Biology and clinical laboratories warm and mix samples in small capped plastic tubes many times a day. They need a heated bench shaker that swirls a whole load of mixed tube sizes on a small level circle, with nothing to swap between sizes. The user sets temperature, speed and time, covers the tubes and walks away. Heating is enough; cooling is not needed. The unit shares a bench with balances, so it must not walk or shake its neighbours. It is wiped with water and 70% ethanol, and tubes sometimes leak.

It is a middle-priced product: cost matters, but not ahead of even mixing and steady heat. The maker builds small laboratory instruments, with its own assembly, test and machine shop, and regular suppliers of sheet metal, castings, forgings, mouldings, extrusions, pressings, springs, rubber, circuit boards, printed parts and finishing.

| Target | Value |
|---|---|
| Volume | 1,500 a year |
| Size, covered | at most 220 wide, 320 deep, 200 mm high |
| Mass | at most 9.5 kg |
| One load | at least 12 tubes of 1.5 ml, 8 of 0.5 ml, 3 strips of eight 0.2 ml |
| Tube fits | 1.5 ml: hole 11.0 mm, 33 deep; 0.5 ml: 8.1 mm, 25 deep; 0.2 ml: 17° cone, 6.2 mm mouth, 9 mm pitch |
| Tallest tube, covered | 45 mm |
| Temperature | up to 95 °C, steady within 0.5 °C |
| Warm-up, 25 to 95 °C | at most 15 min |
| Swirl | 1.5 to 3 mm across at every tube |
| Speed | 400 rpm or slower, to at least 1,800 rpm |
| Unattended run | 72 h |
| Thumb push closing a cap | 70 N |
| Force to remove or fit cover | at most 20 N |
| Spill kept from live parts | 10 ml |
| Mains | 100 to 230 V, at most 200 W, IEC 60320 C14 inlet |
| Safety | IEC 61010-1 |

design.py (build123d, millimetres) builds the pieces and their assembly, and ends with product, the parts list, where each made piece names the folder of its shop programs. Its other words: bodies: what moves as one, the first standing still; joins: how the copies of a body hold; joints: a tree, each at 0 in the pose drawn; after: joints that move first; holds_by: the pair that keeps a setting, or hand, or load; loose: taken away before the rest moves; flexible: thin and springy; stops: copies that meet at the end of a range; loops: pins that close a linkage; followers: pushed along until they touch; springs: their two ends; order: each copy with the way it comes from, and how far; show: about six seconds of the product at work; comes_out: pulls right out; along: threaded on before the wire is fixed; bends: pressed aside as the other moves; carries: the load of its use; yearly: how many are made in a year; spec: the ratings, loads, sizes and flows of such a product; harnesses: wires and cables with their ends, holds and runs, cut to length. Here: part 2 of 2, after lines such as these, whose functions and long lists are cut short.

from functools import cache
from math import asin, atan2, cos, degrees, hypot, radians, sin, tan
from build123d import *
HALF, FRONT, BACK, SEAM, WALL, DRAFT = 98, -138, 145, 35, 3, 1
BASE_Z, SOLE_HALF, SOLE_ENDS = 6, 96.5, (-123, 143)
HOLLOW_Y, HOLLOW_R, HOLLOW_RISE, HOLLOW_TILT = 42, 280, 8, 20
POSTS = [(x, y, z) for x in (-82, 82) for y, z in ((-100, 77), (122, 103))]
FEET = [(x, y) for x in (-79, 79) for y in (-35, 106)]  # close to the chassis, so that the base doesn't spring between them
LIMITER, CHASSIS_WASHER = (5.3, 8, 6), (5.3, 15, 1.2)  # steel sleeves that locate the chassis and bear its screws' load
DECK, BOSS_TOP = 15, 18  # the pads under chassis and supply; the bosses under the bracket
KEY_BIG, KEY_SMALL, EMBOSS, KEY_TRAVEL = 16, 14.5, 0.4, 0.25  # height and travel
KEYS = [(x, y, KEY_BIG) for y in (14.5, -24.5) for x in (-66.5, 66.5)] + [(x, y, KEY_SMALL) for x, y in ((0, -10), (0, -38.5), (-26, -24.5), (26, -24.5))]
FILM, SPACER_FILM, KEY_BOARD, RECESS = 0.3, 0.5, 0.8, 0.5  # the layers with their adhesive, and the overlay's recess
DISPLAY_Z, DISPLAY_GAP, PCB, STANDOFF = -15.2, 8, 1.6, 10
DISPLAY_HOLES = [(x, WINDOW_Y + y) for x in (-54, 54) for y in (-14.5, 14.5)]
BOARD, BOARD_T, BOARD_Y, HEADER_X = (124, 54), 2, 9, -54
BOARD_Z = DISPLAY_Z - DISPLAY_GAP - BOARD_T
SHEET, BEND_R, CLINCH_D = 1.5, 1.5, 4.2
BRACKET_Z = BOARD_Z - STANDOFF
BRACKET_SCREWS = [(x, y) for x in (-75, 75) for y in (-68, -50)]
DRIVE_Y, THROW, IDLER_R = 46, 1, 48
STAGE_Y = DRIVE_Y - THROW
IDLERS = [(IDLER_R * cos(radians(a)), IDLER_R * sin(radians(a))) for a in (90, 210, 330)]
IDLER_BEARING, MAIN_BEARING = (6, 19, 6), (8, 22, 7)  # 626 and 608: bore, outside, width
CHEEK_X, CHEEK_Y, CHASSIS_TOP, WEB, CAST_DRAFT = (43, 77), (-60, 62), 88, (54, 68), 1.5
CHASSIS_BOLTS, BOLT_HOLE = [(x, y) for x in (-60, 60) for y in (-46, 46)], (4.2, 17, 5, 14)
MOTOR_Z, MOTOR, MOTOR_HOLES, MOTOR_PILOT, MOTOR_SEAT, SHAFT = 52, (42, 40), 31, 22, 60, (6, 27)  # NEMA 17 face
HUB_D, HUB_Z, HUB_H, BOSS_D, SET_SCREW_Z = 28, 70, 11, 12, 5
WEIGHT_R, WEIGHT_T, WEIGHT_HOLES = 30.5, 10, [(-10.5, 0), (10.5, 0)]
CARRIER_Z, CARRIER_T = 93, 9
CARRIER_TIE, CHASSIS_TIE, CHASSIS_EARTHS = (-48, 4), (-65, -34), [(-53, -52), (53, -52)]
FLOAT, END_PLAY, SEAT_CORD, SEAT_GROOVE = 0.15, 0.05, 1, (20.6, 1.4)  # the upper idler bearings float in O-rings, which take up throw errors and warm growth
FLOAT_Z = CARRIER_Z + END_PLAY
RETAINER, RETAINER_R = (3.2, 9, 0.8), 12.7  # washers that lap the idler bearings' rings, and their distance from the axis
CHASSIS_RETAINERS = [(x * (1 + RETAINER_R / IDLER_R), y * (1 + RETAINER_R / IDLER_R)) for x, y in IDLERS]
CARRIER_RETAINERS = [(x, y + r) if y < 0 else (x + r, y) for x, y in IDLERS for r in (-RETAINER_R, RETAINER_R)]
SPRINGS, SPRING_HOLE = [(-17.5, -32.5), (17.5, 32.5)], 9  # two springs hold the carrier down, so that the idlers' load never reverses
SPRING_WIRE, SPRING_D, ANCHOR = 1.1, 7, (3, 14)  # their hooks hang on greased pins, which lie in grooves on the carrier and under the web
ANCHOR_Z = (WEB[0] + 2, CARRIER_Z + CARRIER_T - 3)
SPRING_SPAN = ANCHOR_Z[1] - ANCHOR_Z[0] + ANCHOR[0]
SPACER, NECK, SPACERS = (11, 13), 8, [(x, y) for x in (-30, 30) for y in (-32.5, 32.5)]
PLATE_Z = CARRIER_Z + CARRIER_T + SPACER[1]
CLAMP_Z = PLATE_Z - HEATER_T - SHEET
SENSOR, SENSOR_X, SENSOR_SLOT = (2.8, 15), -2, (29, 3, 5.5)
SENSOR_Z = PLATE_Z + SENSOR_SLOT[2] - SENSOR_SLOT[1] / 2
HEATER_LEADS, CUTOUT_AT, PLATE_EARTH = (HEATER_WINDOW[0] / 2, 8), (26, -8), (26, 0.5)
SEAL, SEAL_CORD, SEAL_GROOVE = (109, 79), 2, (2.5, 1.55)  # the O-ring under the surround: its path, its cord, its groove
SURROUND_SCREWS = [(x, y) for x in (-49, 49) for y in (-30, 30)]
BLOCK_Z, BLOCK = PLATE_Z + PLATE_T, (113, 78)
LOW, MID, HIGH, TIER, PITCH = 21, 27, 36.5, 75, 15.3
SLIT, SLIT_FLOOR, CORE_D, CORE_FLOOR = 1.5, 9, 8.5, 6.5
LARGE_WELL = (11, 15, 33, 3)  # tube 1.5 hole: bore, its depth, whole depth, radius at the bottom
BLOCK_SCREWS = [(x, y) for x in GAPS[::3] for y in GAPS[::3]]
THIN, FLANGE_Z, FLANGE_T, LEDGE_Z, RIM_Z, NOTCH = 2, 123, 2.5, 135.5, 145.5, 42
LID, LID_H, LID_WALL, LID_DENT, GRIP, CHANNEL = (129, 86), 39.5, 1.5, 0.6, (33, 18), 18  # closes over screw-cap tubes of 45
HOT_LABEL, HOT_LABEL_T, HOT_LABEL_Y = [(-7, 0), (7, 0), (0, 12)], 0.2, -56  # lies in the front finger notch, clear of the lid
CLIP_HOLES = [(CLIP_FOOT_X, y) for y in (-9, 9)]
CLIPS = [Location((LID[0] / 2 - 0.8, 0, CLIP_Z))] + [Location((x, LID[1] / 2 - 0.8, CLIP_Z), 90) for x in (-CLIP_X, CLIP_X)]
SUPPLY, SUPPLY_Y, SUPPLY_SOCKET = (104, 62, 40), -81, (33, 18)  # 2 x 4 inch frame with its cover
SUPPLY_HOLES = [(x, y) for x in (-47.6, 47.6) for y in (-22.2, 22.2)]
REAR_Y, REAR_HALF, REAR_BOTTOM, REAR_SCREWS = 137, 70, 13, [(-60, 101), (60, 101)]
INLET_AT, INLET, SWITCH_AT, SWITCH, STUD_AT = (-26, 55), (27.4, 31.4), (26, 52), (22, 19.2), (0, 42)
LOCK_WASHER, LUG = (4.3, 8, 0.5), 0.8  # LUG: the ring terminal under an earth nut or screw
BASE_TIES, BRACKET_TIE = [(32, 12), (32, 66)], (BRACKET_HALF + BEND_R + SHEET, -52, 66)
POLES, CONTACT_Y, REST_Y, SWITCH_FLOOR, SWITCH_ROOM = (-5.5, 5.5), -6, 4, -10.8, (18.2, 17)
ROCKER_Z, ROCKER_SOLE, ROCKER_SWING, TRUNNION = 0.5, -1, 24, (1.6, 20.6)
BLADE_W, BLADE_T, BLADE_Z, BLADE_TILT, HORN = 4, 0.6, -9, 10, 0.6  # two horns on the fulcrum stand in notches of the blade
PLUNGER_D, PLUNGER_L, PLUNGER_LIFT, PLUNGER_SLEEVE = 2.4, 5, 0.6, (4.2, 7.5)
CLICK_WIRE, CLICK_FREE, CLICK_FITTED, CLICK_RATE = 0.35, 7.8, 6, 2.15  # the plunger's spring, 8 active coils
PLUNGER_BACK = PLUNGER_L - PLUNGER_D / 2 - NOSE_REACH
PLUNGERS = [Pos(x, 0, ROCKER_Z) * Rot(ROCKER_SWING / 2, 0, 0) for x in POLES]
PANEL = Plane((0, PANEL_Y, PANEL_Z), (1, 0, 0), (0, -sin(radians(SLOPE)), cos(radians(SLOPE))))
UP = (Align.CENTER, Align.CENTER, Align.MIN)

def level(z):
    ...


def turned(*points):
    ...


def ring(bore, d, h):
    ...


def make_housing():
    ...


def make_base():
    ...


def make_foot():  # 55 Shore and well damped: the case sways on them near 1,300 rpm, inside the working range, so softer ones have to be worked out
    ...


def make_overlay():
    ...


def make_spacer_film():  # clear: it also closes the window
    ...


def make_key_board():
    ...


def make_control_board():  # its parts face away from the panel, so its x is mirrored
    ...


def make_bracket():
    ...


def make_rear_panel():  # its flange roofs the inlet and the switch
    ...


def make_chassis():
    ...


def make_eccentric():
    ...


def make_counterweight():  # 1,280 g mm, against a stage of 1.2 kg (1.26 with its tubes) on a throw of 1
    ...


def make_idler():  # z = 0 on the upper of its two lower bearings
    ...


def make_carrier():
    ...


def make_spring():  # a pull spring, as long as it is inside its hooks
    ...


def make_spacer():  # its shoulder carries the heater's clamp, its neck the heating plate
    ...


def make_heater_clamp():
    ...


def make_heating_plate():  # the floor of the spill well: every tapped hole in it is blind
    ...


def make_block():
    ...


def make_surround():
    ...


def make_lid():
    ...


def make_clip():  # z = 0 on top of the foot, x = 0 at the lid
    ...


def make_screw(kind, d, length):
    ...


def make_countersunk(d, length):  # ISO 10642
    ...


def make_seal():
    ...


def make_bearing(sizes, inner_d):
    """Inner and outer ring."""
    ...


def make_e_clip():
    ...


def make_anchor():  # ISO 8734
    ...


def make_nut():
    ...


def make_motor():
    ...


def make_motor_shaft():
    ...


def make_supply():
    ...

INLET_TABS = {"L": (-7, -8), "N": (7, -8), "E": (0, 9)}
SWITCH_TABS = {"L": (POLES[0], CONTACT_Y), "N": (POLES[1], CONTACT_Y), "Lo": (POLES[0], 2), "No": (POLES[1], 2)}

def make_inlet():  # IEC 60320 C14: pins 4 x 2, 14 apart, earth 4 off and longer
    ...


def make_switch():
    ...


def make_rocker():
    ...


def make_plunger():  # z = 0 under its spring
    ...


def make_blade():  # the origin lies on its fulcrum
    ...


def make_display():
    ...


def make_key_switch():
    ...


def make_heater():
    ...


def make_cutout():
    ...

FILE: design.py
def make_hot_label():  # the symbol's waves are drawn straight
    with BuildPart() as p:
        with BuildSketch() as s:
            Polygon(*HOT_LABEL, align=None)
            fillet(s.vertices(), 1)
        extrude(amount=HOT_LABEL_T)
        with BuildSketch(level(HOT_LABEL_T)):
            with Locations((0, 2)):
                SlotOverall(6, 0.6)
            with Locations((-1.8, 4.4), (0, 4.4), (1.8, 4.4)):
                SlotOverall(3, 0.6, rotation=90)
        extrude(amount=-HOT_LABEL_T / 2, mode=Mode.SUBTRACT)
    return p.part


def make_tie_mount():
    with BuildPart() as p:
        Box(13, 13, 1, align=UP)
        Box(6, 7, 4, align=UP)
        with Locations((0, 0, 1)):
            Box(6, 4, 1.8, align=UP, mode=Mode.SUBTRACT)
    return p.part


DRIVE, STAGE, OVER = Pos(0, DRIVE_Y), Pos(0, STAGE_Y), Rot(0, 180, 0)
REAR = Plane((0, REAR_Y, 0), (-1, 0, 0), (0, 1, 0)).location


def on_panel(x, y, z):
    return PANEL.location * Pos(x, y, z)


def on_rear(at, z=0):
    return REAR * Pos(-at[0], at[1], z)


if __name__ == "__main__":
    inner_626, outer_626 = make_bearing(IDLER_BEARING, 10.2)
    inner_608, outer_608 = make_bearing(MAIN_BEARING, 12.5)
    idler_bearings = [DRIVE * Pos(x, y, CHASSIS_TOP - n * IDLER_BEARING[2]) for n in (1, 2) for x, y in IDLERS] + [STAGE * Pos(x, y, FLOAT_Z) for x, y in IDLERS]
    retainers = [DRIVE * Pos(x, y, CHASSIS_TOP) for x, y in CHASSIS_RETAINERS] + [STAGE * Pos(x, y, CARRIER_Z) * OVER for x, y in CARRIER_RETAINERS]
    pin_top = FLOAT_Z + IDLER_BEARING[2]
    foot, spacer, idler, e_clip, key_switch, mount, nut = make_foot(), make_spacer(), make_idler(), make_e_clip(), make_key_switch(), make_tie_mount(), make_nut()
    spring, anchor = make_spring(), make_anchor()
    m3x6, m3x16, m4x8, m5x16 = (make_screw("ISO7045", d, n) for d, n in ((3, 6), (3, 16), (4, 8), (5, 16)))
    cap3x12, cap4x12 = (make_screw("ISO4762", d, 12) for d in (3, 4))
    tap22, tap29, tap35 = (make_screw("TAPPING", d, n) for d, n in ((2.2, 6.5), (2.9, 9.5), (3.5, 16)))
    assembly = Compound(children=[
        Location() * make_base(),  # Base-1
        Location() * make_housing(),  # Housing-1
        *[Pos(x, y) * foot for x, y in FEET],  # Foot
        *[Pos(x, y, BASE_Z - 2.5) * OVER * tap29 for x, y in FEET],  # Foot screw
        *[Pos(x, y, z - WALL) * OVER * tap35 for x, y, z in POSTS],  # Housing screw
        on_panel(0, 0, -RECESS) * make_overlay(),  # Keypad overlay-1
        on_panel(0, 0, -RECESS - SPACER_FILM) * make_spacer_film(),  # Spacer film-1
        on_panel(0, 0, -RECESS - SPACER_FILM - KEY_BOARD) * make_key_board(),  # Key board-1
        *[on_panel(x, y, -RECESS - SPACER_FILM) * key_switch for x, y, d in KEYS],  # Key switch
        *[on_panel(x, y, 0.3 - RECESS) * turned((0, 0), (0, -0.4), (1.5, -0.4), (1.5, 0)) for x, y, d in KEYS],  # Key button
        Location() * make_bracket(),  # Bracket-1
        *[Pos(x, y, BOSS_TOP + SHEET) * tap29 for x, y in BRACKET_SCREWS],  # Bracket screw
        *[on_panel(x, y, BRACKET_Z) * ring(3, CLINCH_D, STANDOFF) for x, y in DISPLAY_HOLES],  # Standoff
        on_panel(0, 0, BOARD_Z + BOARD_T) * OVER * make_control_board(),  # Control board-1
        *[on_panel(x, y, BOARD_Z + BOARD_T) * ring(3.2, 6, DISPLAY_GAP) for x, y in DISPLAY_HOLES],  # Display spacer
        on_panel(0, 0, DISPLAY_Z) * make_display(),  # Display-1
        *[on_panel(x, y, DISPLAY_Z + PCB) * m3x16 for x, y in DISPLAY_HOLES],  # Display screw
        Pos(0, SUPPLY_Y, DECK) * make_supply(),  # Power supply-1
        *[Pos(x, y + SUPPLY_Y, DECK - WALL) * OVER * m3x6 for x, y in SUPPLY_HOLES],  # Supply screw
        Location() * make_rear_panel(),  # Rear panel-1
        *[Pos(x, y, CHASSIS_TOP + SHEET) * m4x8 for x, y in REAR_SCREWS],  # Panel screw
        on_rear(INLET_AT) * make_inlet(),  # Mains inlet-1
        on_rear(SWITCH_AT) * make_switch(),  # Mains switch-1
        on_rear(SWITCH_AT) * make_rocker(),  # Rocker-1
        *[on_rear(SWITCH_AT) * at * Pos(0, 0, PLUNGER_BACK) * make_plunger() for at in PLUNGERS],  # Rocker plunger
        *[on_rear(SWITCH_AT) * at * Pos(0, 0, PLUNGER_BACK) * ring(PLUNGER_D - 2 * CLICK_WIRE, PLUNGER_D, CLICK_FITTED) for at in PLUNGERS],  # Rocker spring
        *[on_rear(SWITCH_AT) * Pos(x, 0, BLADE_Z) * Rot(-BLADE_TILT, 0, 0) * make_blade() for x in POLES],  # Contact blade
        on_rear(STUD_AT) * OVER * turned((0, 0), (2, 0), (2, 12), (0, 12)),  # Earth stud-1
        on_rear(STUD_AT, -SHEET - LOCK_WASHER[2] - LUG) * OVER * nut,  # Earth nut-1
        *[Pos(x, y, BASE_Z + WALL) * mount for x, y in BASE_TIES],  # Tie mount
        DRIVE * Pos(*CHASSIS_TIE, CHASSIS_TOP) * mount,  # Tie mount-3
        Pos(*BRACKET_TIE) * Rot(0, 90, 0) * mount,  # Tie mount-4
        DRIVE * make_chassis(),  # Chassis-1
        *[DRIVE * Pos(x, y, DECK - WALL) * ring(*LIMITER) for x, y in CHASSIS_BOLTS],  # Chassis sleeve
        *[DRIVE * Pos(x, y, DECK - WALL) * OVER * ring(*CHASSIS_WASHER) for x, y in CHASSIS_BOLTS],  # Chassis washer
        *[DRIVE * Pos(x, y, DECK - WALL - CHASSIS_WASHER[2]) * OVER * m5x16 for x, y in CHASSIS_BOLTS],  # Chassis screw
        *[DRIVE * Pos(x, y, CHASSIS_TOP) * ring(*LOCK_WASHER) for x, y in CHASSIS_EARTHS],  # Toothed washer
        *[DRIVE * Pos(x, y, CHASSIS_TOP + LOCK_WASHER[2] + LUG) * m4x8 for x, y in CHASSIS_EARTHS],  # Chassis earth screw
        on_rear(STUD_AT, -SHEET) * OVER * ring(*LOCK_WASHER),  # Toothed washer-3
        DRIVE * Pos(0, 0, MOTOR_Z) * make_motor(),  # Motor-1
        DRIVE * Pos(0, 0, MOTOR_Z) * make_motor_shaft(),  # Motor shaft-1
        *[DRIVE * Pos(0, 0, MOTOR_SEAT) * at * cap3x12 for at in GridLocations(MOTOR_HOLES, MOTOR_HOLES, 2, 2)],  # Motor screw
        DRIVE * Pos(0, 0, HUB_Z) * make_eccentric(),  # Eccentric-1
        DRIVE * Pos(0, 0.5 - SHAFT[0] / 2 - 10, HUB_Z + SET_SCREW_Z) * Rot(90, 0, 0) * turned((0, -10), (1.5, -10), (2, -9.5), (2, 0), (0, 0)),  # Set screw-1
        DRIVE * Pos(0, 0, HUB_Z + HUB_H) * make_counterweight(),  # Counterweight-1
        *[DRIVE * Pos(x, y, HUB_Z + HUB_H + WEIGHT_T - 0.04) * make_countersunk(3, 16) for x, y in WEIGHT_HOLES],  # Weight screw
        *[DRIVE * Pos(x, y, CHASSIS_TOP) * idler for x, y in IDLERS],  # Idler
        *[DRIVE * Pos(x, y, CHASSIS_TOP - 2 * IDLER_BEARING[2] - 0.7) * e_clip for x, y in IDLERS],  # E-clip
        *[at * inner_626 for at in idler_bearings],  # Idler bearing inner
        *[at * outer_626 for at in idler_bearings],  # Idler bearing outer
        *[STAGE * Pos(x, y, CARRIER_Z + IDLER_BEARING[2] / 2) * Torus((IDLER_BEARING[1] + SEAT_CORD) / 2, SEAT_CORD / 2) for x, y in IDLERS],  # Seat O-ring
        *[at * ring(*RETAINER) for at in retainers],  # Retaining washer
        *[at * Pos(0, 0, RETAINER[2]) * m3x6 for at in retainers],  # Retaining screw
        STAGE * Pos(0, 0, CARRIER_Z) * inner_608,  # Main bearing inner-1
        STAGE * Pos(0, 0, CARRIER_Z) * outer_608,  # Main bearing outer-1
        *[STAGE * Pos(x, y, pin_top) * ring(*RETAINER) for x, y in IDLERS],  # Idler washer
        *[STAGE * Pos(x, y, pin_top + RETAINER[2]) * m3x6 for x, y in IDLERS],  # Idler screw
        STAGE * Pos(0, 0, CARRIER_Z) * make_carrier(),  # Carrier-1
        *[DRIVE * Pos(x, y, ANCHOR_Z[0] - ANCHOR[0] / 2) * Rot(degrees(atan2(THROW, SPRING_SPAN)), 0, 0) * spring for x, y in SPRINGS],  # Hold-down spring
        *[at * anchor for x, y in SPRINGS for at in (DRIVE * Pos(x, y, ANCHOR_Z[0]) * Rot(0, 90, 0), STAGE * Pos(x, y, ANCHOR_Z[1]) * Rot(90, 0, 0))],  # Anchor pin
        *[STAGE * Pos(x, y, CARRIER_Z + CARRIER_T) * spacer for x, y in SPACERS],  # Insulating spacer
        STAGE * Pos(0, 0, PLATE_Z) * make_heating_plate(),  # Heating plate-1
        *[STAGE * Pos(x, y, BLOCK_Z - 0.22) * make_countersunk(4, 30) for x, y in SPACERS],  # Plate screw
        STAGE * Pos(0, 0, PLATE_Z) * make_heater(),  # Heater-1
        STAGE * Pos(0, 0, CLAMP_Z) * make_heater_clamp(),  # Heater clamp-1
        STAGE * Pos(SENSOR_X, 0, SENSOR_Z) * Rot(0, 90, 0) * Cylinder(SENSOR[0] / 2, SENSOR[1], align=UP),  # Sensor-1
        STAGE * Pos(*CUTOUT_AT, PLATE_Z) * make_cutout(),  # Thermal cut-out-1
        STAGE * Pos(*CUTOUT_AT, PLATE_Z - 1) * OVER * m3x6,  # Cut-out screw-1
        STAGE * Pos(*PLATE_EARTH, PLATE_Z - LUG) * OVER * m3x6,  # Plate earth screw-1
        STAGE * Pos(0, 0, BLOCK_Z - SEAL_GROOVE[1] + SEAL_CORD / 2) * make_seal(),  # Well O-ring-1
        STAGE * make_surround(),  # Surround-1
        STAGE * Pos(0, HOT_LABEL_Y, LEDGE_Z) * make_hot_label(),  # Hot-surface label-1
        *[STAGE * Pos(x, y, BLOCK_Z + THIN) * m3x6 for x, y in SURROUND_SCREWS],  # Surround screw
        *[STAGE * at * make_clip() for at in CLIPS],  # Spring clip
        *[STAGE * at * Pos(x, y) * tap22 for at in CLIPS for x, y in CLIP_HOLES],  # Clip screw
        STAGE * Pos(0, 0, BLOCK_Z) * make_block(),  # Block-1
        *[STAGE * Pos(x, y, BLOCK_Z + CORE_FLOOR) * cap4x12 for x, y in BLOCK_SCREWS],  # Block screw
        STAGE * Pos(0, 0, LEDGE_Z) * make_lid(),  # Lid-1
    ])


def many(name, count, first=1):
    return [f"{name}-{n}" for n in range(first, first + count)]


def made(folder, material, finish):
    return {"folder": folder, "material": material, "finish": finish}


def threads(d, pitch, places, z0, z1):
    return [{"male": False, "d": d, "pitch": pitch, "from": [x, y, z0], "to": [x, y, z1]} for x, y in places]


def put(*copies, way=(0, 0, 1), travel=30):
    return {"put": [c for item in copies for c in ([item] if isinstance(item, str) else item)], "from": list(way), "travel": travel}


def bearing(n):
    return [f"Idler bearing inner-{n}", f"Idler bearing outer-{n}"]


def panel_point(x, y, z):
    return list(PANEL.from_local_coords((x, y, z)))


def tabs(unit, at, places, depth):
    """Spade receptacles on a unit in the rear panel."""
    return {"on": unit, "by": "spade 4.8", "at": [at[0], REAR_Y - depth, at[1]], "out": INSIDE,
            "pins": {pin: [at[0] - x, REAR_Y - depth, at[1] + y] for pin, (x, y) in places.items()}}


def in_switch(place):
    return list((on_rear(SWITCH_AT) * place).position)


def supply_plug(side, pins):
    return {"on": "Power supply-1", "by": f"JST VH {pins}", "at": [side * SUPPLY_SOCKET[0], SUPPLY_Y + SUPPLY[1] / 2 + 7.5, DECK + SUPPLY_SOCKET[1]], "out": OUTSIDE, "row": RIGHT}


def board_plug(ref):
    return {"board": "Control board-1", "ref": ref, "after": "Bracket screw-1"}


def chassis_ring(n, out):
    x, y = CHASSIS_EARTHS[n - 1]
    return {"on": f"Chassis earth screw-{n}", "by": "ring M4", "at": [x, DRIVE_Y + y, CHASSIS_TOP + LOCK_WASHER[2]], "out": out, "row": Z}


def on_stage(at, z, x=0):
    return [at[0] + x, STAGE_Y + at[1], z]


RIGHT, LEFT = [1, 0, 0], [-1, 0, 0]
Z, BELOW, FACING, BEHIND, OUTSIDE, INSIDE = [0, 0, 1], [0, 0, -1], list(PANEL.z_dir), list(-PANEL.z_dir), [0, 1, 0], [0, -1, 0]
MOTOR_NAME = "brushless motor 24 V 25 W, 3000 rpm, with built-in driver and speed output, 42 mm frame, 6 mm shaft with flat"
SWITCH_NAME = f"two-pole rocker mains switch 250 V 6 A, snap-in, 5 N, plunger springs of {CLICK_RATE} N/mm, free length {CLICK_FREE}"
PATCH = " with locking patch"
LID_ACT = {"grip": "Lid-1", "at": on_stage((0, -LID[1] / 2), LEDGE_Z + LID_H - 9), "hold": "Housing-1", "by": [[clip, "Lid-1"] for clip in many("Spring clip", 3)], "source": "worked"}

product = {
    "name": "Thermo shaker incubator with tube block",
    "yearly": 1500,
    "pieces": {
        "Base": made("base", "ABS V0", "#53677c plastic"),
        "Housing": made("housing", "ABS V0", "#ececec plastic"),
        "Foot": made("foot", "rubber NBR", "black rubber"),
        "Keypad overlay": {**made("keypad_overlay", "PC", "#0a5fc8 plastic"), "flexible": True},
        "Spacer film": made("spacer_film", "polyester film", "clear"),
        "Key board": made("key_board", "FR4", "green plastic"),
        "Control board": made("control_board", "FR4", "green plastic"),
        "Bracket": made("bracket", "galvanised steel DX51D", "zinc steel"),
        "Rear panel": made("rear_panel", "galvanised steel DX51D", "zinc steel"),
        "Chassis": {**made("chassis", "cast iron", "dark grey paint"),
                    "threads": threads(5, 0.8, CHASSIS_BOLTS, DECK + LIMITER[2] - WALL, DECK + BOLT_HOLE[3])},
        "Eccentric": made("eccentric", "free-cutting steel 11SMnPb30", "blackened steel"),
        "Counterweight": made("counterweight", "mild steel S235", "zinc steel"),
        "Idler": made("idler", "free-cutting steel 11SMnPb30", "blackened steel"),
        "Carrier": made("carrier", "aluminium 6061-T6", "aluminium"),
        "Hold-down spring": made("hold_down_spring", "spring steel", "steel"),
        "Insulating spacer": made("insulating_spacer", "PPS-GF40", "black plastic"),
        "Heating plate": made("heating_plate", "aluminium 6061-T6", "aluminium"),
        "Heater clamp": made("heater_clamp", "galvanised steel DX51D", "zinc steel"),
        "Block": made("block", "aluminium 6061-T6", "aluminium"),
        "Surround": made("surround", "PBT-GF30", "#ececec plastic"),
        "Lid": made("lid", "PC", "clear #8c96dc"),
        "Spring clip": {**made("spring_clip", "stainless spring steel 301", "stainless steel"), "flexible": True},
        "Motor": {"bought": MOTOR_NAME, "finish": "black paint", "material": "steel", "grams": 380,
                  "threads": threads(3, 0.5, [(x * MOTOR_HOLES / 2, y * MOTOR_HOLES / 2) for x in (-1, 1) for y in (-1, 1)], 0, -5.5)},
        "Motor shaft": {"bought": MOTOR_NAME, "finish": "steel", "material": "steel", "grams": 8},
        "Power supply": {"bought": "enclosed switch-mode supply, 100 to 240 V in, 24 V 150 W out", "finish": "aluminium", "material": "aluminium", "grams": 330,
                         "threads": threads(3, 0.5, SUPPLY_HOLES, 0, 6)},
        "Mains inlet": {"bought": "IEC 60320 C14 inlet 250 V 10 A with fuse 5 x 20 T3.15 A, snap-in", "finish": "black plastic", "material": "PA6", "grams": 15},
        "Mains switch": {"bought": SWITCH_NAME, "finish": "black plastic", "material": "PA6", "grams": 4.5},
        "Rocker": {"bought": SWITCH_NAME, "finish": "black plastic", "material": "PA6", "grams": 1},
        "Rocker plunger": {"bought": SWITCH_NAME, "finish": "white plastic", "material": "PA6", "grams": 0.03},
        "Rocker spring": {"bought": SWITCH_NAME, "finish": "steel", "material": "spring steel", "grams": 0.05},
        "Contact blade": {"bought": SWITCH_NAME, "finish": "silver", "material": "brass", "grams": 0.25},
        "Display": {"bought": "character LCD module 20 x 2, 5 V 0.3 W, yellow-green backlight, with pin header", "finish": "#6f7a10 plastic", "material": "glass", "grams": 50},
        **{name: {"bought": "low-profile dome key switch 5.2 x 5.2 x 0.8, 2.6 N", "finish": "stainless steel", "material": "stainless steel"} for name in ("Key switch", "Key button")},
        "Heater": {"bought": "etched-foil silicone heater 24 V 100 W, 104 x 70, backed with silicone sponge", "finish": "#c8502d rubber", "material": "silicone", "grams": 22},
        "Sensor": {"bought": "PT100 temperature sensor, two-wire, 2.8 x 15 sleeve", "finish": "stainless steel", "material": "stainless steel", "grams": 0.5},
        "Thermal cut-out": {"bought": "thermal cut-out 120 C, 24 V 10 A, with screw lug", "finish": "steel", "material": "steel", "grams": 3},
        "Tie mount": {"bought": "self-adhesive cable tie mount 13 x 13", "finish": "white plastic", "material": "PA6", "grams": 0.4},
        "Hot-surface label": {"bought": "self-adhesive hot-surface label IEC 60417-5041, laminated polyester, triangle 14 x 12", "finish": "#f5c400 plastic", "material": "polyester film", "grams": 0.02},
        "Toothed washer": {"bought": "toothed lock washer DIN 6798 A 4.3", "finish": "zinc steel", "material": "steel", "grams": 0.1},
        **{name: {"bought": "wide washer DIN 9021 3.2", "finish": "zinc steel", "material": "steel", "grams": 0.35} for name in ("Retaining washer", "Idler washer")},
        "Chassis washer": {"bought": "wide washer DIN 9021 5.3", "finish": "zinc steel", "material": "steel", "grams": 1.5},
        "Chassis sleeve": {"bought": "knurled steel compression limiter 8 x 5.3 x 6", "finish": "zinc steel", "material": "steel", "grams": 1.3},
        "Anchor pin": {"bought": "hardened dowel pin ISO 8734 3 x 14", "finish": "steel", "material": "bearing steel 100Cr6", "grams": 0.8},
        "Seat O-ring": {"bought": "ORING 19x1", "finish": "black rubber", "material": "rubber NBR"},
        "Well O-ring": {"bought": "silicone O-ring, 113 bore, 2 cord, 50 Shore", "finish": "#c8502d rubber", "material": "silicone", "grams": 1.3},
        "Display spacer": {"bought": "nylon spacer 6 x 3.2 x 8", "finish": "white plastic", "material": "PA6", "grams": 0.2},
        **{f"{name} bearing {half}": {"bought": f"ball bearing {size}-2Z, clearance C3", "finish": "steel", "material": "bearing steel 100Cr6", "grams": grams * share}
           for name, size, grams in (("Idler", 626, 8), ("Main", 608, 12)) for half, share in (("inner", 0.25), ("outer", 0.75))},
        **{name: {"bought": size} for name, size in {
            "E-clip": "DIN6799 4", "Standoff": "STANDOFF M3x10", "Earth stud": "STUD M4x12", "Earth nut": "ISO4032 M4",
            "Foot screw": "TAPPING 2.9x9.5", "Bracket screw": "TAPPING 2.9x9.5", "Housing screw": "TAPPING 3.5x16", "Chassis earth screw": "ISO7045 M4x8"}.items()},
        **{name: {"bought": size + PATCH} for name, size in {
            "Display screw": "ISO7045 M3x16", "Supply screw": "ISO7045 M3x6", "Panel screw": "ISO7045 M4x8",
            "Chassis screw": "ISO7045 M5x16", "Motor screw": "ISO4762 M3x12", "Set screw": "ISO4026 M4x10", "Weight screw": "ISO10642 M3x16",
            "Idler screw": "ISO7045 M3x6", "Retaining screw": "ISO7045 M3x6", "Cut-out screw": "ISO7045 M3x6", "Plate earth screw": "ISO7045 M3x6"}.items()},
        **{name: {"bought": size, "finish": "stainless steel", "material": "stainless steel"} for name, size in {  # where spills reach
            "Plate screw": "ISO10642 M4x30 A2 sealing screw, silicone ring under the head," + PATCH, "Surround screw": "ISO7045 M3x6 A2" + PATCH,
            "Block screw": "ISO4762 M4x12 A2", "Clip screw": "TAPPING 2.2x6.5 A2"}.items()},
    },
    "bodies": {
        "frame": ["Base-1"],
        "crank": ["Motor shaft-1", "Eccentric-1", "Set screw-1", "Counterweight-1", *many("Weight screw", 2), "Main bearing inner-1"],
        **{f"idler {n}": [f"Idler-{n}", f"E-clip-{n}", f"Idler washer-{n}", f"Idler screw-{n}", *(f"Idler bearing inner-{n + k}" for k in (0, 3, 6))] for n in (1, 2, 3)},
        "stage": ["Carrier-1", "Main bearing outer-1", *many("Idler bearing outer", 3, 7), *many("Insulating spacer", 4), "Heating plate-1", *many("Plate screw", 4),
                  "Heater-1", "Heater clamp-1", "Sensor-1", "Thermal cut-out-1", "Cut-out screw-1", "Plate earth screw-1", "Well O-ring-1", "Surround-1", *many("Surround screw", 4),
                  *many("Seat O-ring", 3), *many("Spring clip", 3), *many("Clip screw", 6), *many("Retaining washer", 6, 4), *many("Retaining screw", 6, 4),
                  "Anchor pin-2", "Anchor pin-4", "Hot-surface label-1"],
        "block": ["Block-1"],
        **{f"block screw {n}": [f"Block screw-{n}"] for n in (1, 2, 3, 4)},
        "lid": ["Lid-1"],
        "rocker": ["Rocker-1", *many("Rocker spring", 2)],
        **{f"plunger {n}": [f"Rocker plunger-{n}"] for n in (1, 2)},
        **{f"blade {n}": [f"Contact blade-{n}"] for n in (1, 2)},
        **{f"key {n}": [f"Key button-{n}"] for n in range(1, 9)},
    },
    "joins": [
        ["Key board-1", "Housing-1", "glue"], ["Spacer film-1", "Key board-1", "glue"], ["Keypad overlay-1", "Spacer film-1", "glue"], ["Keypad overlay-1", "Housing-1", "glue"],
        *[[standoff, "Bracket-1", "press"] for standoff in many("Standoff", 4)], ["Display-1", "Control board-1", "solder"],
        *[[switch, "Key board-1", "solder"] for switch in many("Key switch", 8)],
        ["Earth stud-1", "Rear panel-1", "press"], ["Mains inlet-1", "Rear panel-1", "snap"], ["Mains switch-1", "Rear panel-1", "snap"],
        ["Tie mount-1", "Base-1", "glue"], ["Tie mount-2", "Base-1", "glue"], ["Tie mount-3", "Chassis-1", "glue"], ["Tie mount-4", "Bracket-1", "glue"],
        *[[sleeve, "Base-1", "press"] for sleeve in many("Chassis sleeve", 4)], *[[outer, "Chassis-1", "press"] for outer in many("Idler bearing outer", 6)],
        ["Main bearing outer-1", "Carrier-1", "press"], ["Main bearing inner-1", "Eccentric-1", "press"],
        *[[f"E-clip-{n}", f"Idler-{n}", "snap"] for n in (1, 2, 3)],
        ["Heater-1", "Heating plate-1", "glue"], ["Sensor-1", "Heating plate-1", "glue"], ["Hot-surface label-1", "Surround-1", "glue"],
    ],
    "joints": [
        {"name": "drive", "type": "hinge", "on": "frame", "moves": "crank", "at": [0, DRIVE_Y, MOTOR_Z], "axis": Z},
        {"name": "orbit", "type": "hinge", "on": "crank", "moves": "stage", "at": [0, STAGE_Y, CARRIER_Z + 3.5], "axis": Z},
        *[{"name": f"idler {n}", "type": "hinge", "on": "frame", "moves": f"idler {n}", "at": [x, DRIVE_Y + y, CHASSIS_TOP - 6], "axis": Z} for n, (x, y) in enumerate(IDLERS, 1)],
        {"name": "lid", "type": "slide", "on": "stage", "moves": "lid", "at": [0, STAGE_Y, LEDGE_Z], "axis": Z, "range": [0, 40], "loose": True, "holds_by": ["Spring clip-1", "Lid-1"]},
        *[{"name": f"block screw {n}", "type": "screw", "on": "stage", "moves": f"block screw {n}", "at": [x, STAGE_Y + y, BLOCK_Z], "axis": Z, "pitch": 0.7,
           "range": [0, 2880], "comes_out": True, "after": {"lid": 40}} for n, (x, y) in enumerate(BLOCK_SCREWS, 1)],
        {"name": "block", "type": "slide", "on": "stage", "moves": "block", "at": [0, STAGE_Y, BLOCK_Z], "axis": Z, "range": [0, 40], "loose": True,
         "after": {"lid": 40, **{f"block screw {n}": 2880 for n in (1, 2, 3, 4)}}},
        {"name": "mains", "type": "hinge", "on": "frame", "moves": "rocker", "at": in_switch(Pos(0, 0, ROCKER_Z)), "axis": RIGHT, "range": [0, ROCKER_SWING],
         "holds_by": ["Rocker plunger-1", "Contact blade-1"]},
        *[{"name": f"plunger {n}", "type": "slide", "on": "rocker", "moves": f"plunger {n}", "at": in_switch(at * Pos(0, 0, PLUNGER_BACK - 1)),
           "axis": list(Plane(REAR * at).z_dir), "range": [0, PLUNGER_LIFT]} for n, at in enumerate(PLUNGERS, 1)],
        *[{"name": f"blade {n}", "type": "hinge", "on": "frame", "moves": f"blade {n}", "at": in_switch(Pos(x, 0, BLADE_Z)), "axis": LEFT, "range": [0, 2 * BLADE_TILT]}
          for n, x in enumerate(POLES, 1)],
        # The dome in each switch returns its button, and the overlay's key flexes with it
        *[{"name": f"key {n}", "type": "slide", "on": "frame", "moves": f"key {n}", "at": panel_point(x, y, 0), "axis": BEHIND, "range": [0, KEY_TRAVEL],
           "holds_by": [f"Key button-{n}", f"Key switch-{n}"]} for n, (x, y, d) in enumerate(KEYS, 1)],
    ],
    "stops": [{"joint": joint, "at": at, "between": [copy, "Mains switch-1"]}
              for joint, copy, end in [("mains", "Rocker-1", ROCKER_SWING), *((f"blade {n}", f"Contact blade-{n}", 2 * BLADE_TILT) for n in (1, 2))] for at in (0, end)],
    "followers": [*[{"joint": f"plunger {n}", "between": [f"Rocker plunger-{n}", f"Contact blade-{n}"], "toward": -1} for n in (1, 2)],
                  *[{"joint": f"blade {n}", "between": [f"Contact blade-{n}", f"Rocker plunger-{n}"], "toward": 1} for n in (1, 2)]],
    "loops": [{"between": ["stage", f"idler {n}"], "at": [x, STAGE_Y + y, CARRIER_Z + 3], "axis": Z} for n, (x, y) in enumerate(IDLERS, 1)],
    "springs": [*[{"copy": f"Hold-down spring-{n}", "from": ["frame", [x, DRIVE_Y + y, ANCHOR_Z[0] - ANCHOR[0] / 2]], "to": ["stage", on_stage((x, y), ANCHOR_Z[1] + ANCHOR[0] / 2)]}
                  for n, (x, y) in enumerate(SPRINGS, 1)],
                *[{"copy": f"Rocker spring-{n}", "from": ["rocker", in_switch(at * Pos(0, 0, PLUNGER_BACK + CLICK_FITTED))], "to": [f"plunger {n}", in_switch(at * Pos(0, 0, PLUNGER_BACK))]}
                  for n, at in enumerate(PLUNGERS, 1)]],
    "bends": [[clip, "Lid-1"] for clip in many("Spring clip", 3)],
    "order": [  # the earth nut and screws are only started here, and tightened once their ring terminals are on
        put("Base-1"), put(many("Chassis sleeve", 4)), put(many("Foot", 4), way=BELOW), put(many("Foot screw", 4), way=BELOW), put(many("Tie mount", 2)),
        put("Power supply-1", travel=100), put(many("Supply screw", 4), way=BELOW),
        *[{"group": f"idler {n}", "steps": [put(f"Idler-{n}"), put(bearing(n), way=BELOW), put(bearing(n + 3), way=BELOW), put(f"E-clip-{n}", way=LEFT)]} for n in (1, 2, 3)],
        {"group": "crank", "steps": [put("Eccentric-1"), put("Counterweight-1"), put(many("Weight screw", 2))]},
        {"group": "carrier", "steps": [put("Carrier-1"), put("Main bearing inner-1", "Main bearing outer-1", way=BELOW),
                                       put(many("Seat O-ring", 3), way=BELOW), *[put(bearing(n), way=BELOW) for n in (7, 8, 9)],
                                       put(many("Retaining washer", 6, 4), way=BELOW), put(many("Retaining screw", 6, 4), way=BELOW), put("@crank", way=BELOW)]},
        {"group": "hot plate", "steps": [put("Heating plate-1"), put("Heater-1", way=BELOW), put("Sensor-1", "Thermal cut-out-1", way=BELOW),
                                         put("Cut-out screw-1", "Plate earth screw-1", way=BELOW)]},
        {"group": "drive", "steps": [
            put("Chassis-1"), put("Motor-1", "Motor shaft-1", way=BELOW, travel=70), put(many("Motor screw", 4), travel=50), *[put(f"@idler {n}") for n in (1, 2, 3)],
            put(many("Retaining washer", 3), many("Toothed washer", 2), "Tie mount-3"), put(many("Retaining screw", 3), many("Chassis earth screw", 2)),
            put("@carrier"), put(many("Idler washer", 3)), put(many("Idler screw", 3)),
            put(many("Hold-down spring", 2), travel=50), put("Anchor pin-2", "Anchor pin-4"), put("Anchor pin-1", "Anchor pin-3", way=BELOW, travel=50),
            put("Set screw-1", way=INSIDE, travel=70),  # the loaded idlers set the crank's height
            put(many("Insulating spacer", 4)), put("Heater clamp-1"), put("@hot plate"), put(many("Plate screw", 4), travel=40)]},
        put("@drive", travel=110), put(many("Chassis washer", 4), way=BELOW), put(many("Chassis screw", 4), way=BELOW),
        {"group": "rear", "steps": [put("Rear panel-1"), put("Earth stud-1", way=OUTSIDE), put("Toothed washer-3", way=INSIDE), put("Earth nut-1", way=INSIDE),
                                    put("Mains inlet-1", way=OUTSIDE, travel=40),
                                    put("Mains switch-1", "Rocker-1", many("Rocker plunger", 2), many("Rocker spring", 2), many("Contact blade", 2), way=OUTSIDE)]},
        put("@rear", travel=100), put(many("Panel screw", 2)),
        {"group": "display", "steps": [put("Control board-1"), put(many("Display spacer", 4), way=FACING), put("Display-1", way=FACING)]},  # soldered and tested on the bench
        {"group": "control", "steps": [put("Bracket-1"), put("Tie mount-4", way=RIGHT), put(many("Standoff", 4), way=BEHIND, travel=15),
                                       put("@display", way=FACING), put(many("Display screw", 4), way=FACING)]},
        put("@control", travel=110), put(many("Bracket screw", 4), travel=110),
        {"group": "keypad", "steps": [put("Key board-1"), put(many("Key switch", 8), many("Key button", 8), way=FACING), put("Spacer film-1", way=FACING),
                                      put("Keypad overlay-1", way=FACING)]},
        {"group": "cover", "steps": [put("Housing-1"), put("@keypad", way=FACING)]},
        put("@cover", travel=110), put(many("Housing screw", 4), way=BELOW, travel=115),
        {"group": "surround", "steps": [put("Surround-1"), put(many("Spring clip", 3), "Hot-surface label-1"), put(many("Clip screw", 6), travel=40)]},
        put("Well O-ring-1"), put("@surround"), put(many("Surround screw", 4), travel=45), put("Block-1", travel=45), put(many("Block screw", 4), travel=50), put("Lid-1", travel=40),
    ],
    "harnesses": [
        {"name": "Mains", "after": "Supply screw-1",
         "ends": {"inlet": tabs("Mains inlet-1", INLET_AT, INLET_TABS, 21), "switch": tabs("Mains switch-1", SWITCH_AT, SWITCH_TABS, 13), "supply": supply_plug(1, 5),
                  "stud": {"on": "Earth stud-1", "by": "ring M4", "at": [STUD_AT[0], REAR_Y - SHEET - LOCK_WASHER[2], STUD_AT[1]], "out": BELOW, "row": INSIDE},
                  "chassis": {**chassis_ring(2, LEFT), "after": "Chassis screw-1"}},
         "holds": {"fork": {"at": [31, 84, 18], "along": INSIDE}, "branch": {"at": [32, -10, 22], "along": [0, -0.9, 0.4]},
                   **{f"tie {n}": {"tie": f"Tie mount-{n}", "at": [x, y, BASE_Z + WALL + 6.5], "along": INSIDE} for n, (x, y) in enumerate(BASE_TIES, 1)}},
         "runs": [["inlet", 125, [-30, 84, 42], [-12, 80, 36], [14, 102, 28], "fork"], ["switch", 95, [15, 90, 42], "fork"], ["stud", 105, [-5, 118, 20], "fork"],
                  {"via": ["fork", 19, "tie 2", 56, "tie 1", 24, "branch"], "cover": "sleeve"}, ["branch", 32, "supply"], ["branch", 95, [24, -23, 40], [26, -8, 78], "chassis"]],
         "wires": [["L", "inlet.L", "switch.L", "0.75 mm2 brown", 0.8], ["N", "inlet.N", "switch.N", "0.75 mm2 blue", 0.8],
                   ["L on", "switch.Lo", "supply.1", "0.75 mm2 brown", 0.8], ["N on", "switch.No", "supply.3", "0.75 mm2 blue", 0.8],
                   ["PE", "inlet.E", "stud.1", "0.75 mm2 green-yellow"], ["PE", "stud.1", "chassis.1", "0.75 mm2 green-yellow"],
                   ["PE", "chassis.1", "supply.5", "0.75 mm2 green-yellow"]]},

        {"name": "Stage", "after": "Plate screw-1",
         "ends": {"heater": {"on": "Heater-1", "by": "lead", "at": on_stage(HEATER_LEADS, PLATE_Z - 1.5), "out": LEFT, "row": OUTSIDE, "pitch": 3},
                  "cut-out": {"on": "Thermal cut-out-1", "by": "lead", "at": on_stage(CUTOUT_AT, PLATE_Z - 4, -20), "out": LEFT, "row": OUTSIDE, "pitch": 4},
                  "sensor": {"on": "Sensor-1", "by": "lead", "at": on_stage((SENSOR_X, 0), SENSOR_Z), "out": LEFT, "row": OUTSIDE, "pitch": 1.3},
                  "plate": {"on": "Plate earth screw-1", "by": "ring M3", "at": on_stage(PLATE_EARTH, PLATE_Z), "out": LEFT, "row": BELOW, "after": "Plate earth screw-1"},
                  "chassis": chassis_ring(1, RIGHT),
                  "heat": board_plug("J2"), "sense": board_plug("J3")},
         "holds": {"gather": {"at": on_stage(CARRIER_TIE, CARRIER_Z + CARRIER_T + 4, 22), "along": LEFT},
                   "moving": {"tie": "Carrier-1", "at": on_stage(CARRIER_TIE, CARRIER_Z + CARRIER_T + 2.4), "along": LEFT},
                   "fixed": {"tie": "Tie mount-3", "at": [CHASSIS_TIE[0], DRIVE_Y + CHASSIS_TIE[1], CHASSIS_TOP + 6.4], "along": INSIDE},
                   "fork": {"at": [-58, -18, 94], "along": [0.6, -0.8, 0]}},
         "runs": [["heater", 61, "gather"], ["cut-out", 37, "gather"], ["sensor", 30, "gather"], ["plate", 44, "gather"], ["gather", 23, "moving"],
                  {"via": ["moving", 66, [-76, 38, 102], "fixed"], "cover": "braid"}, ["fixed", 33, "fork"],
                  ["fork", 48, [-42, -24, 92], [-33, -13, 90], "chassis"], ["fork", 60, [-36, -28, 80], "heat"], ["fork", 60, [-46, -30, 80], "sense"]],
         "wires": [["HEATER-", "heat.1", "heater.1", "AWG20 silicone black", 4.2], ["HEATER+", "heater.2", "cut-out.2", "AWG20 silicone red", 4.2],
                   ["+24V", "heat.2", "cut-out.1", "AWG20 silicone red", 4.2], ["PT100", "sense.1", "sensor.1", "AWG26 silicone white"],
                   ["GND", "sense.2", "sensor.2", "AWG26 silicone red"], ["PE", "plate.1", "chassis.1", "AWG20 silicone green-yellow"]]},
        {"name": "Supply", "after": "Bracket screw-1", "ends": {"supply": supply_plug(-1, 2), "board": board_plug("J1")},
         "runs": [["supply", 95, [-25, -20, 55], "board"]],
         "wires": [["+24V", "supply.1", "board.1", "AWG18 red", 5.3], ["GND", "supply.2", "board.3", "AWG18 black", 5.3]]},
        {"name": "Motor", "after": "Motor screw-1",
         "ends": {"board": board_plug("J4"), "motor": {"on": "Motor-1", "by": "JST PH 5", "at": [0, DRIVE_Y - MOTOR[0] / 2 - 5, MOTOR_Z - 20], "out": INSIDE, "row": RIGHT}},
         "runs": [["board", 115, "motor"]],
         "wires": [[net, f"board.{n}", f"motor.{n}", f"AWG24 {colour}", amps]
                   for n, (net, colour, amps) in enumerate((("FUSED", "red", 1.1), ("GND", "black", 1.1), ("PWM", "blue", 0.01), ("TACHO", "yellow", 0.01)), 1)]},
        {"name": "Keypad", "after": "Bracket screw-1", "ends": {"board": board_plug("J5"), "keys": {"board": "Key board-1", "ref": "J1"}},
         "holds": {"tie": {"tie": "Tie mount-4", "at": [BRACKET_TIE[0] + 5.5, *BRACKET_TIE[1:]], "along": INSIDE}},
         "runs": [["board", 95, [46, -30, 74], [66, -32, 66], "tie"],
                  {"via": ["tie", 205, [76, -80, 60], [82, -76, 34], [86, -40, 32], [86, -30, 62], [84, -46, 86], "keys"], "cover": "grey braid"}],  # slack to lift the housing
         "wires": [[net, f"board.{n}", f"keys.{n}", "AWG28 grey"] for n, net in enumerate([*(f"KEY{k}" for k in range(1, 9)), "GND"], 1)]},
    ],
    "carries": [{"on": ["Block-1"], "newtons": 70}],  # a thumb that shuts a tube's cap in its well
    "spec": {
        "size": [196, 283, 175], "grams": 8300, "volts": 230, "watts": 180,  # as rated; heater and motor together draw 145
        "rpm": 2000, "range_c": [25, 100],  # it only heats: from 5 above a room of 20
        "hot": {"Heater-1": 140, "Heating plate-1": 100, "Block-1": 100},  # the foil at full power
        "mates": [*(["Block-1", f"tube {ml} hole"] for ml in (1.5, 0.5, 0.2)), ["Block-1", "pitch 9"]],
        "wetted": ["Block-1", "Heating plate-1", "Well O-ring-1", "Surround-1", "Lid-1", *many("Spring clip", 3)], "meets": ["water", "ethanol"],  # by spills and wiping only
        "acts": [
            {"act": "switch on", "joint": "mains", "from": 0, "to": ROCKER_SWING, "grip": "Rocker-1", "at": [SWITCH_AT[0], REAR_Y + 5, SWITCH_AT[1] + 5.5], "hold": "Housing-1",
             "by": [*many("Rocker spring", 2), *([f"Rocker plunger-{n}", f"Contact blade-{n}"] for n in (1, 2))],
             "curve": [[0, 0], [0.5, 5.1], [10, 3.6], [14, -1], [23.5, -2.4], [ROCKER_SWING, 5]], "source": "worked"},
            {"act": "lid off", "joint": "lid", "from": 0, "to": 40, **LID_ACT, "curve": [[0, 0], [0.5, 13], [4.5, 13], [8, 0.5], [40, 0.5]]},
            {"act": "tube into hole", "mate": "tube 1.5", "from": LARGE_WELL[2], "to": 0, "hold": "Block-1", "by": ["the tube's weight"], "curve": [[LARGE_WELL[2], 0], [0.5, 0], [0, 2]], "source": "worked"},
            {"act": "lid on", "joint": "lid", "from": 40, "to": 0, **LID_ACT, "curve": [[40, -0.5], [12, -0.5], [6, 14], [4, 11], [0.5, 11], [0, 15]]},
            {"act": "key press", "joint": "key 4", "from": 0, "to": KEY_TRAVEL, "grip": "Key button-4", "at": panel_point(*KEYS[3][:2], FILM + EMBOSS - RECESS), "hold": "Housing-1",
             "by": ["the switch's own snap dome", "the overlay's key"], "curve": [[0, 0.5], [0.12, 3.6], [0.2, 2.8], [KEY_TRAVEL, 5]], "source": "worked"},  # pushed through the overlay
            {"act": "tube from hole", "mate": "tube 1.5", "from": 0, "to": LARGE_WELL[2], "hold": "Block-1", "by": ["the tube's weight"], "curve": [[0, 0.3], [2, 0.03], [LARGE_WELL[2], 0.03]], "source": "worked"},
            {"act": "undo block screw with a 3 mm hex key", "joint": "block screw 1", "from": 0, "to": 2880, "grip": "Block screw-1", "at": on_stage(BLOCK_SCREWS[0], BLOCK_Z + CORE_FLOOR + 4),
             "hold": "Housing-1", "by": [["Block screw-1", "Block-1"], ["Block screw-1", "Heating plate-1"]],  # head and thread rub under the preload of 1 N m
             "curve": [[0, 800], [30, 20], [2880, 10]], "source": "worked"},
            {"act": "lift block", "joint": "block", "from": 0, "to": 40, "grip": "Block-1", "at": on_stage((0, 0), BLOCK_Z + HIGH - 4), "hold": "Housing-1",
             "by": ["its weight"], "curve": [[0, 4], [40, 4]], "source": "worked"},
            {"act": "lift", "mate": "bench", "from": 0, "to": 100, "grip": "Base-1", "at": [SOLE_HALF - 3, HOLLOW_Y, BASE_Z + HOLLOW_RISE],
             "by": ["its weight"], "curve": [[0, 0], [1, 80], [100, 80]], "source": "worked"},
        ],
    },
    "show": [{"move": {"lid": 40}, "seconds": 1}, {"move": {"lid": 0}, "seconds": 1}, {"move": {"mains": ROCKER_SWING}, "seconds": 0.2}, {"light": True, "seconds": 0.2},
             {"move": {"key 4": KEY_TRAVEL}, "seconds": 0.2}, {"move": {"key 4": 0}, "seconds": 0.2}, {"move": {"drive": 3600}, "seconds": 3.5, "steady": True}],
}
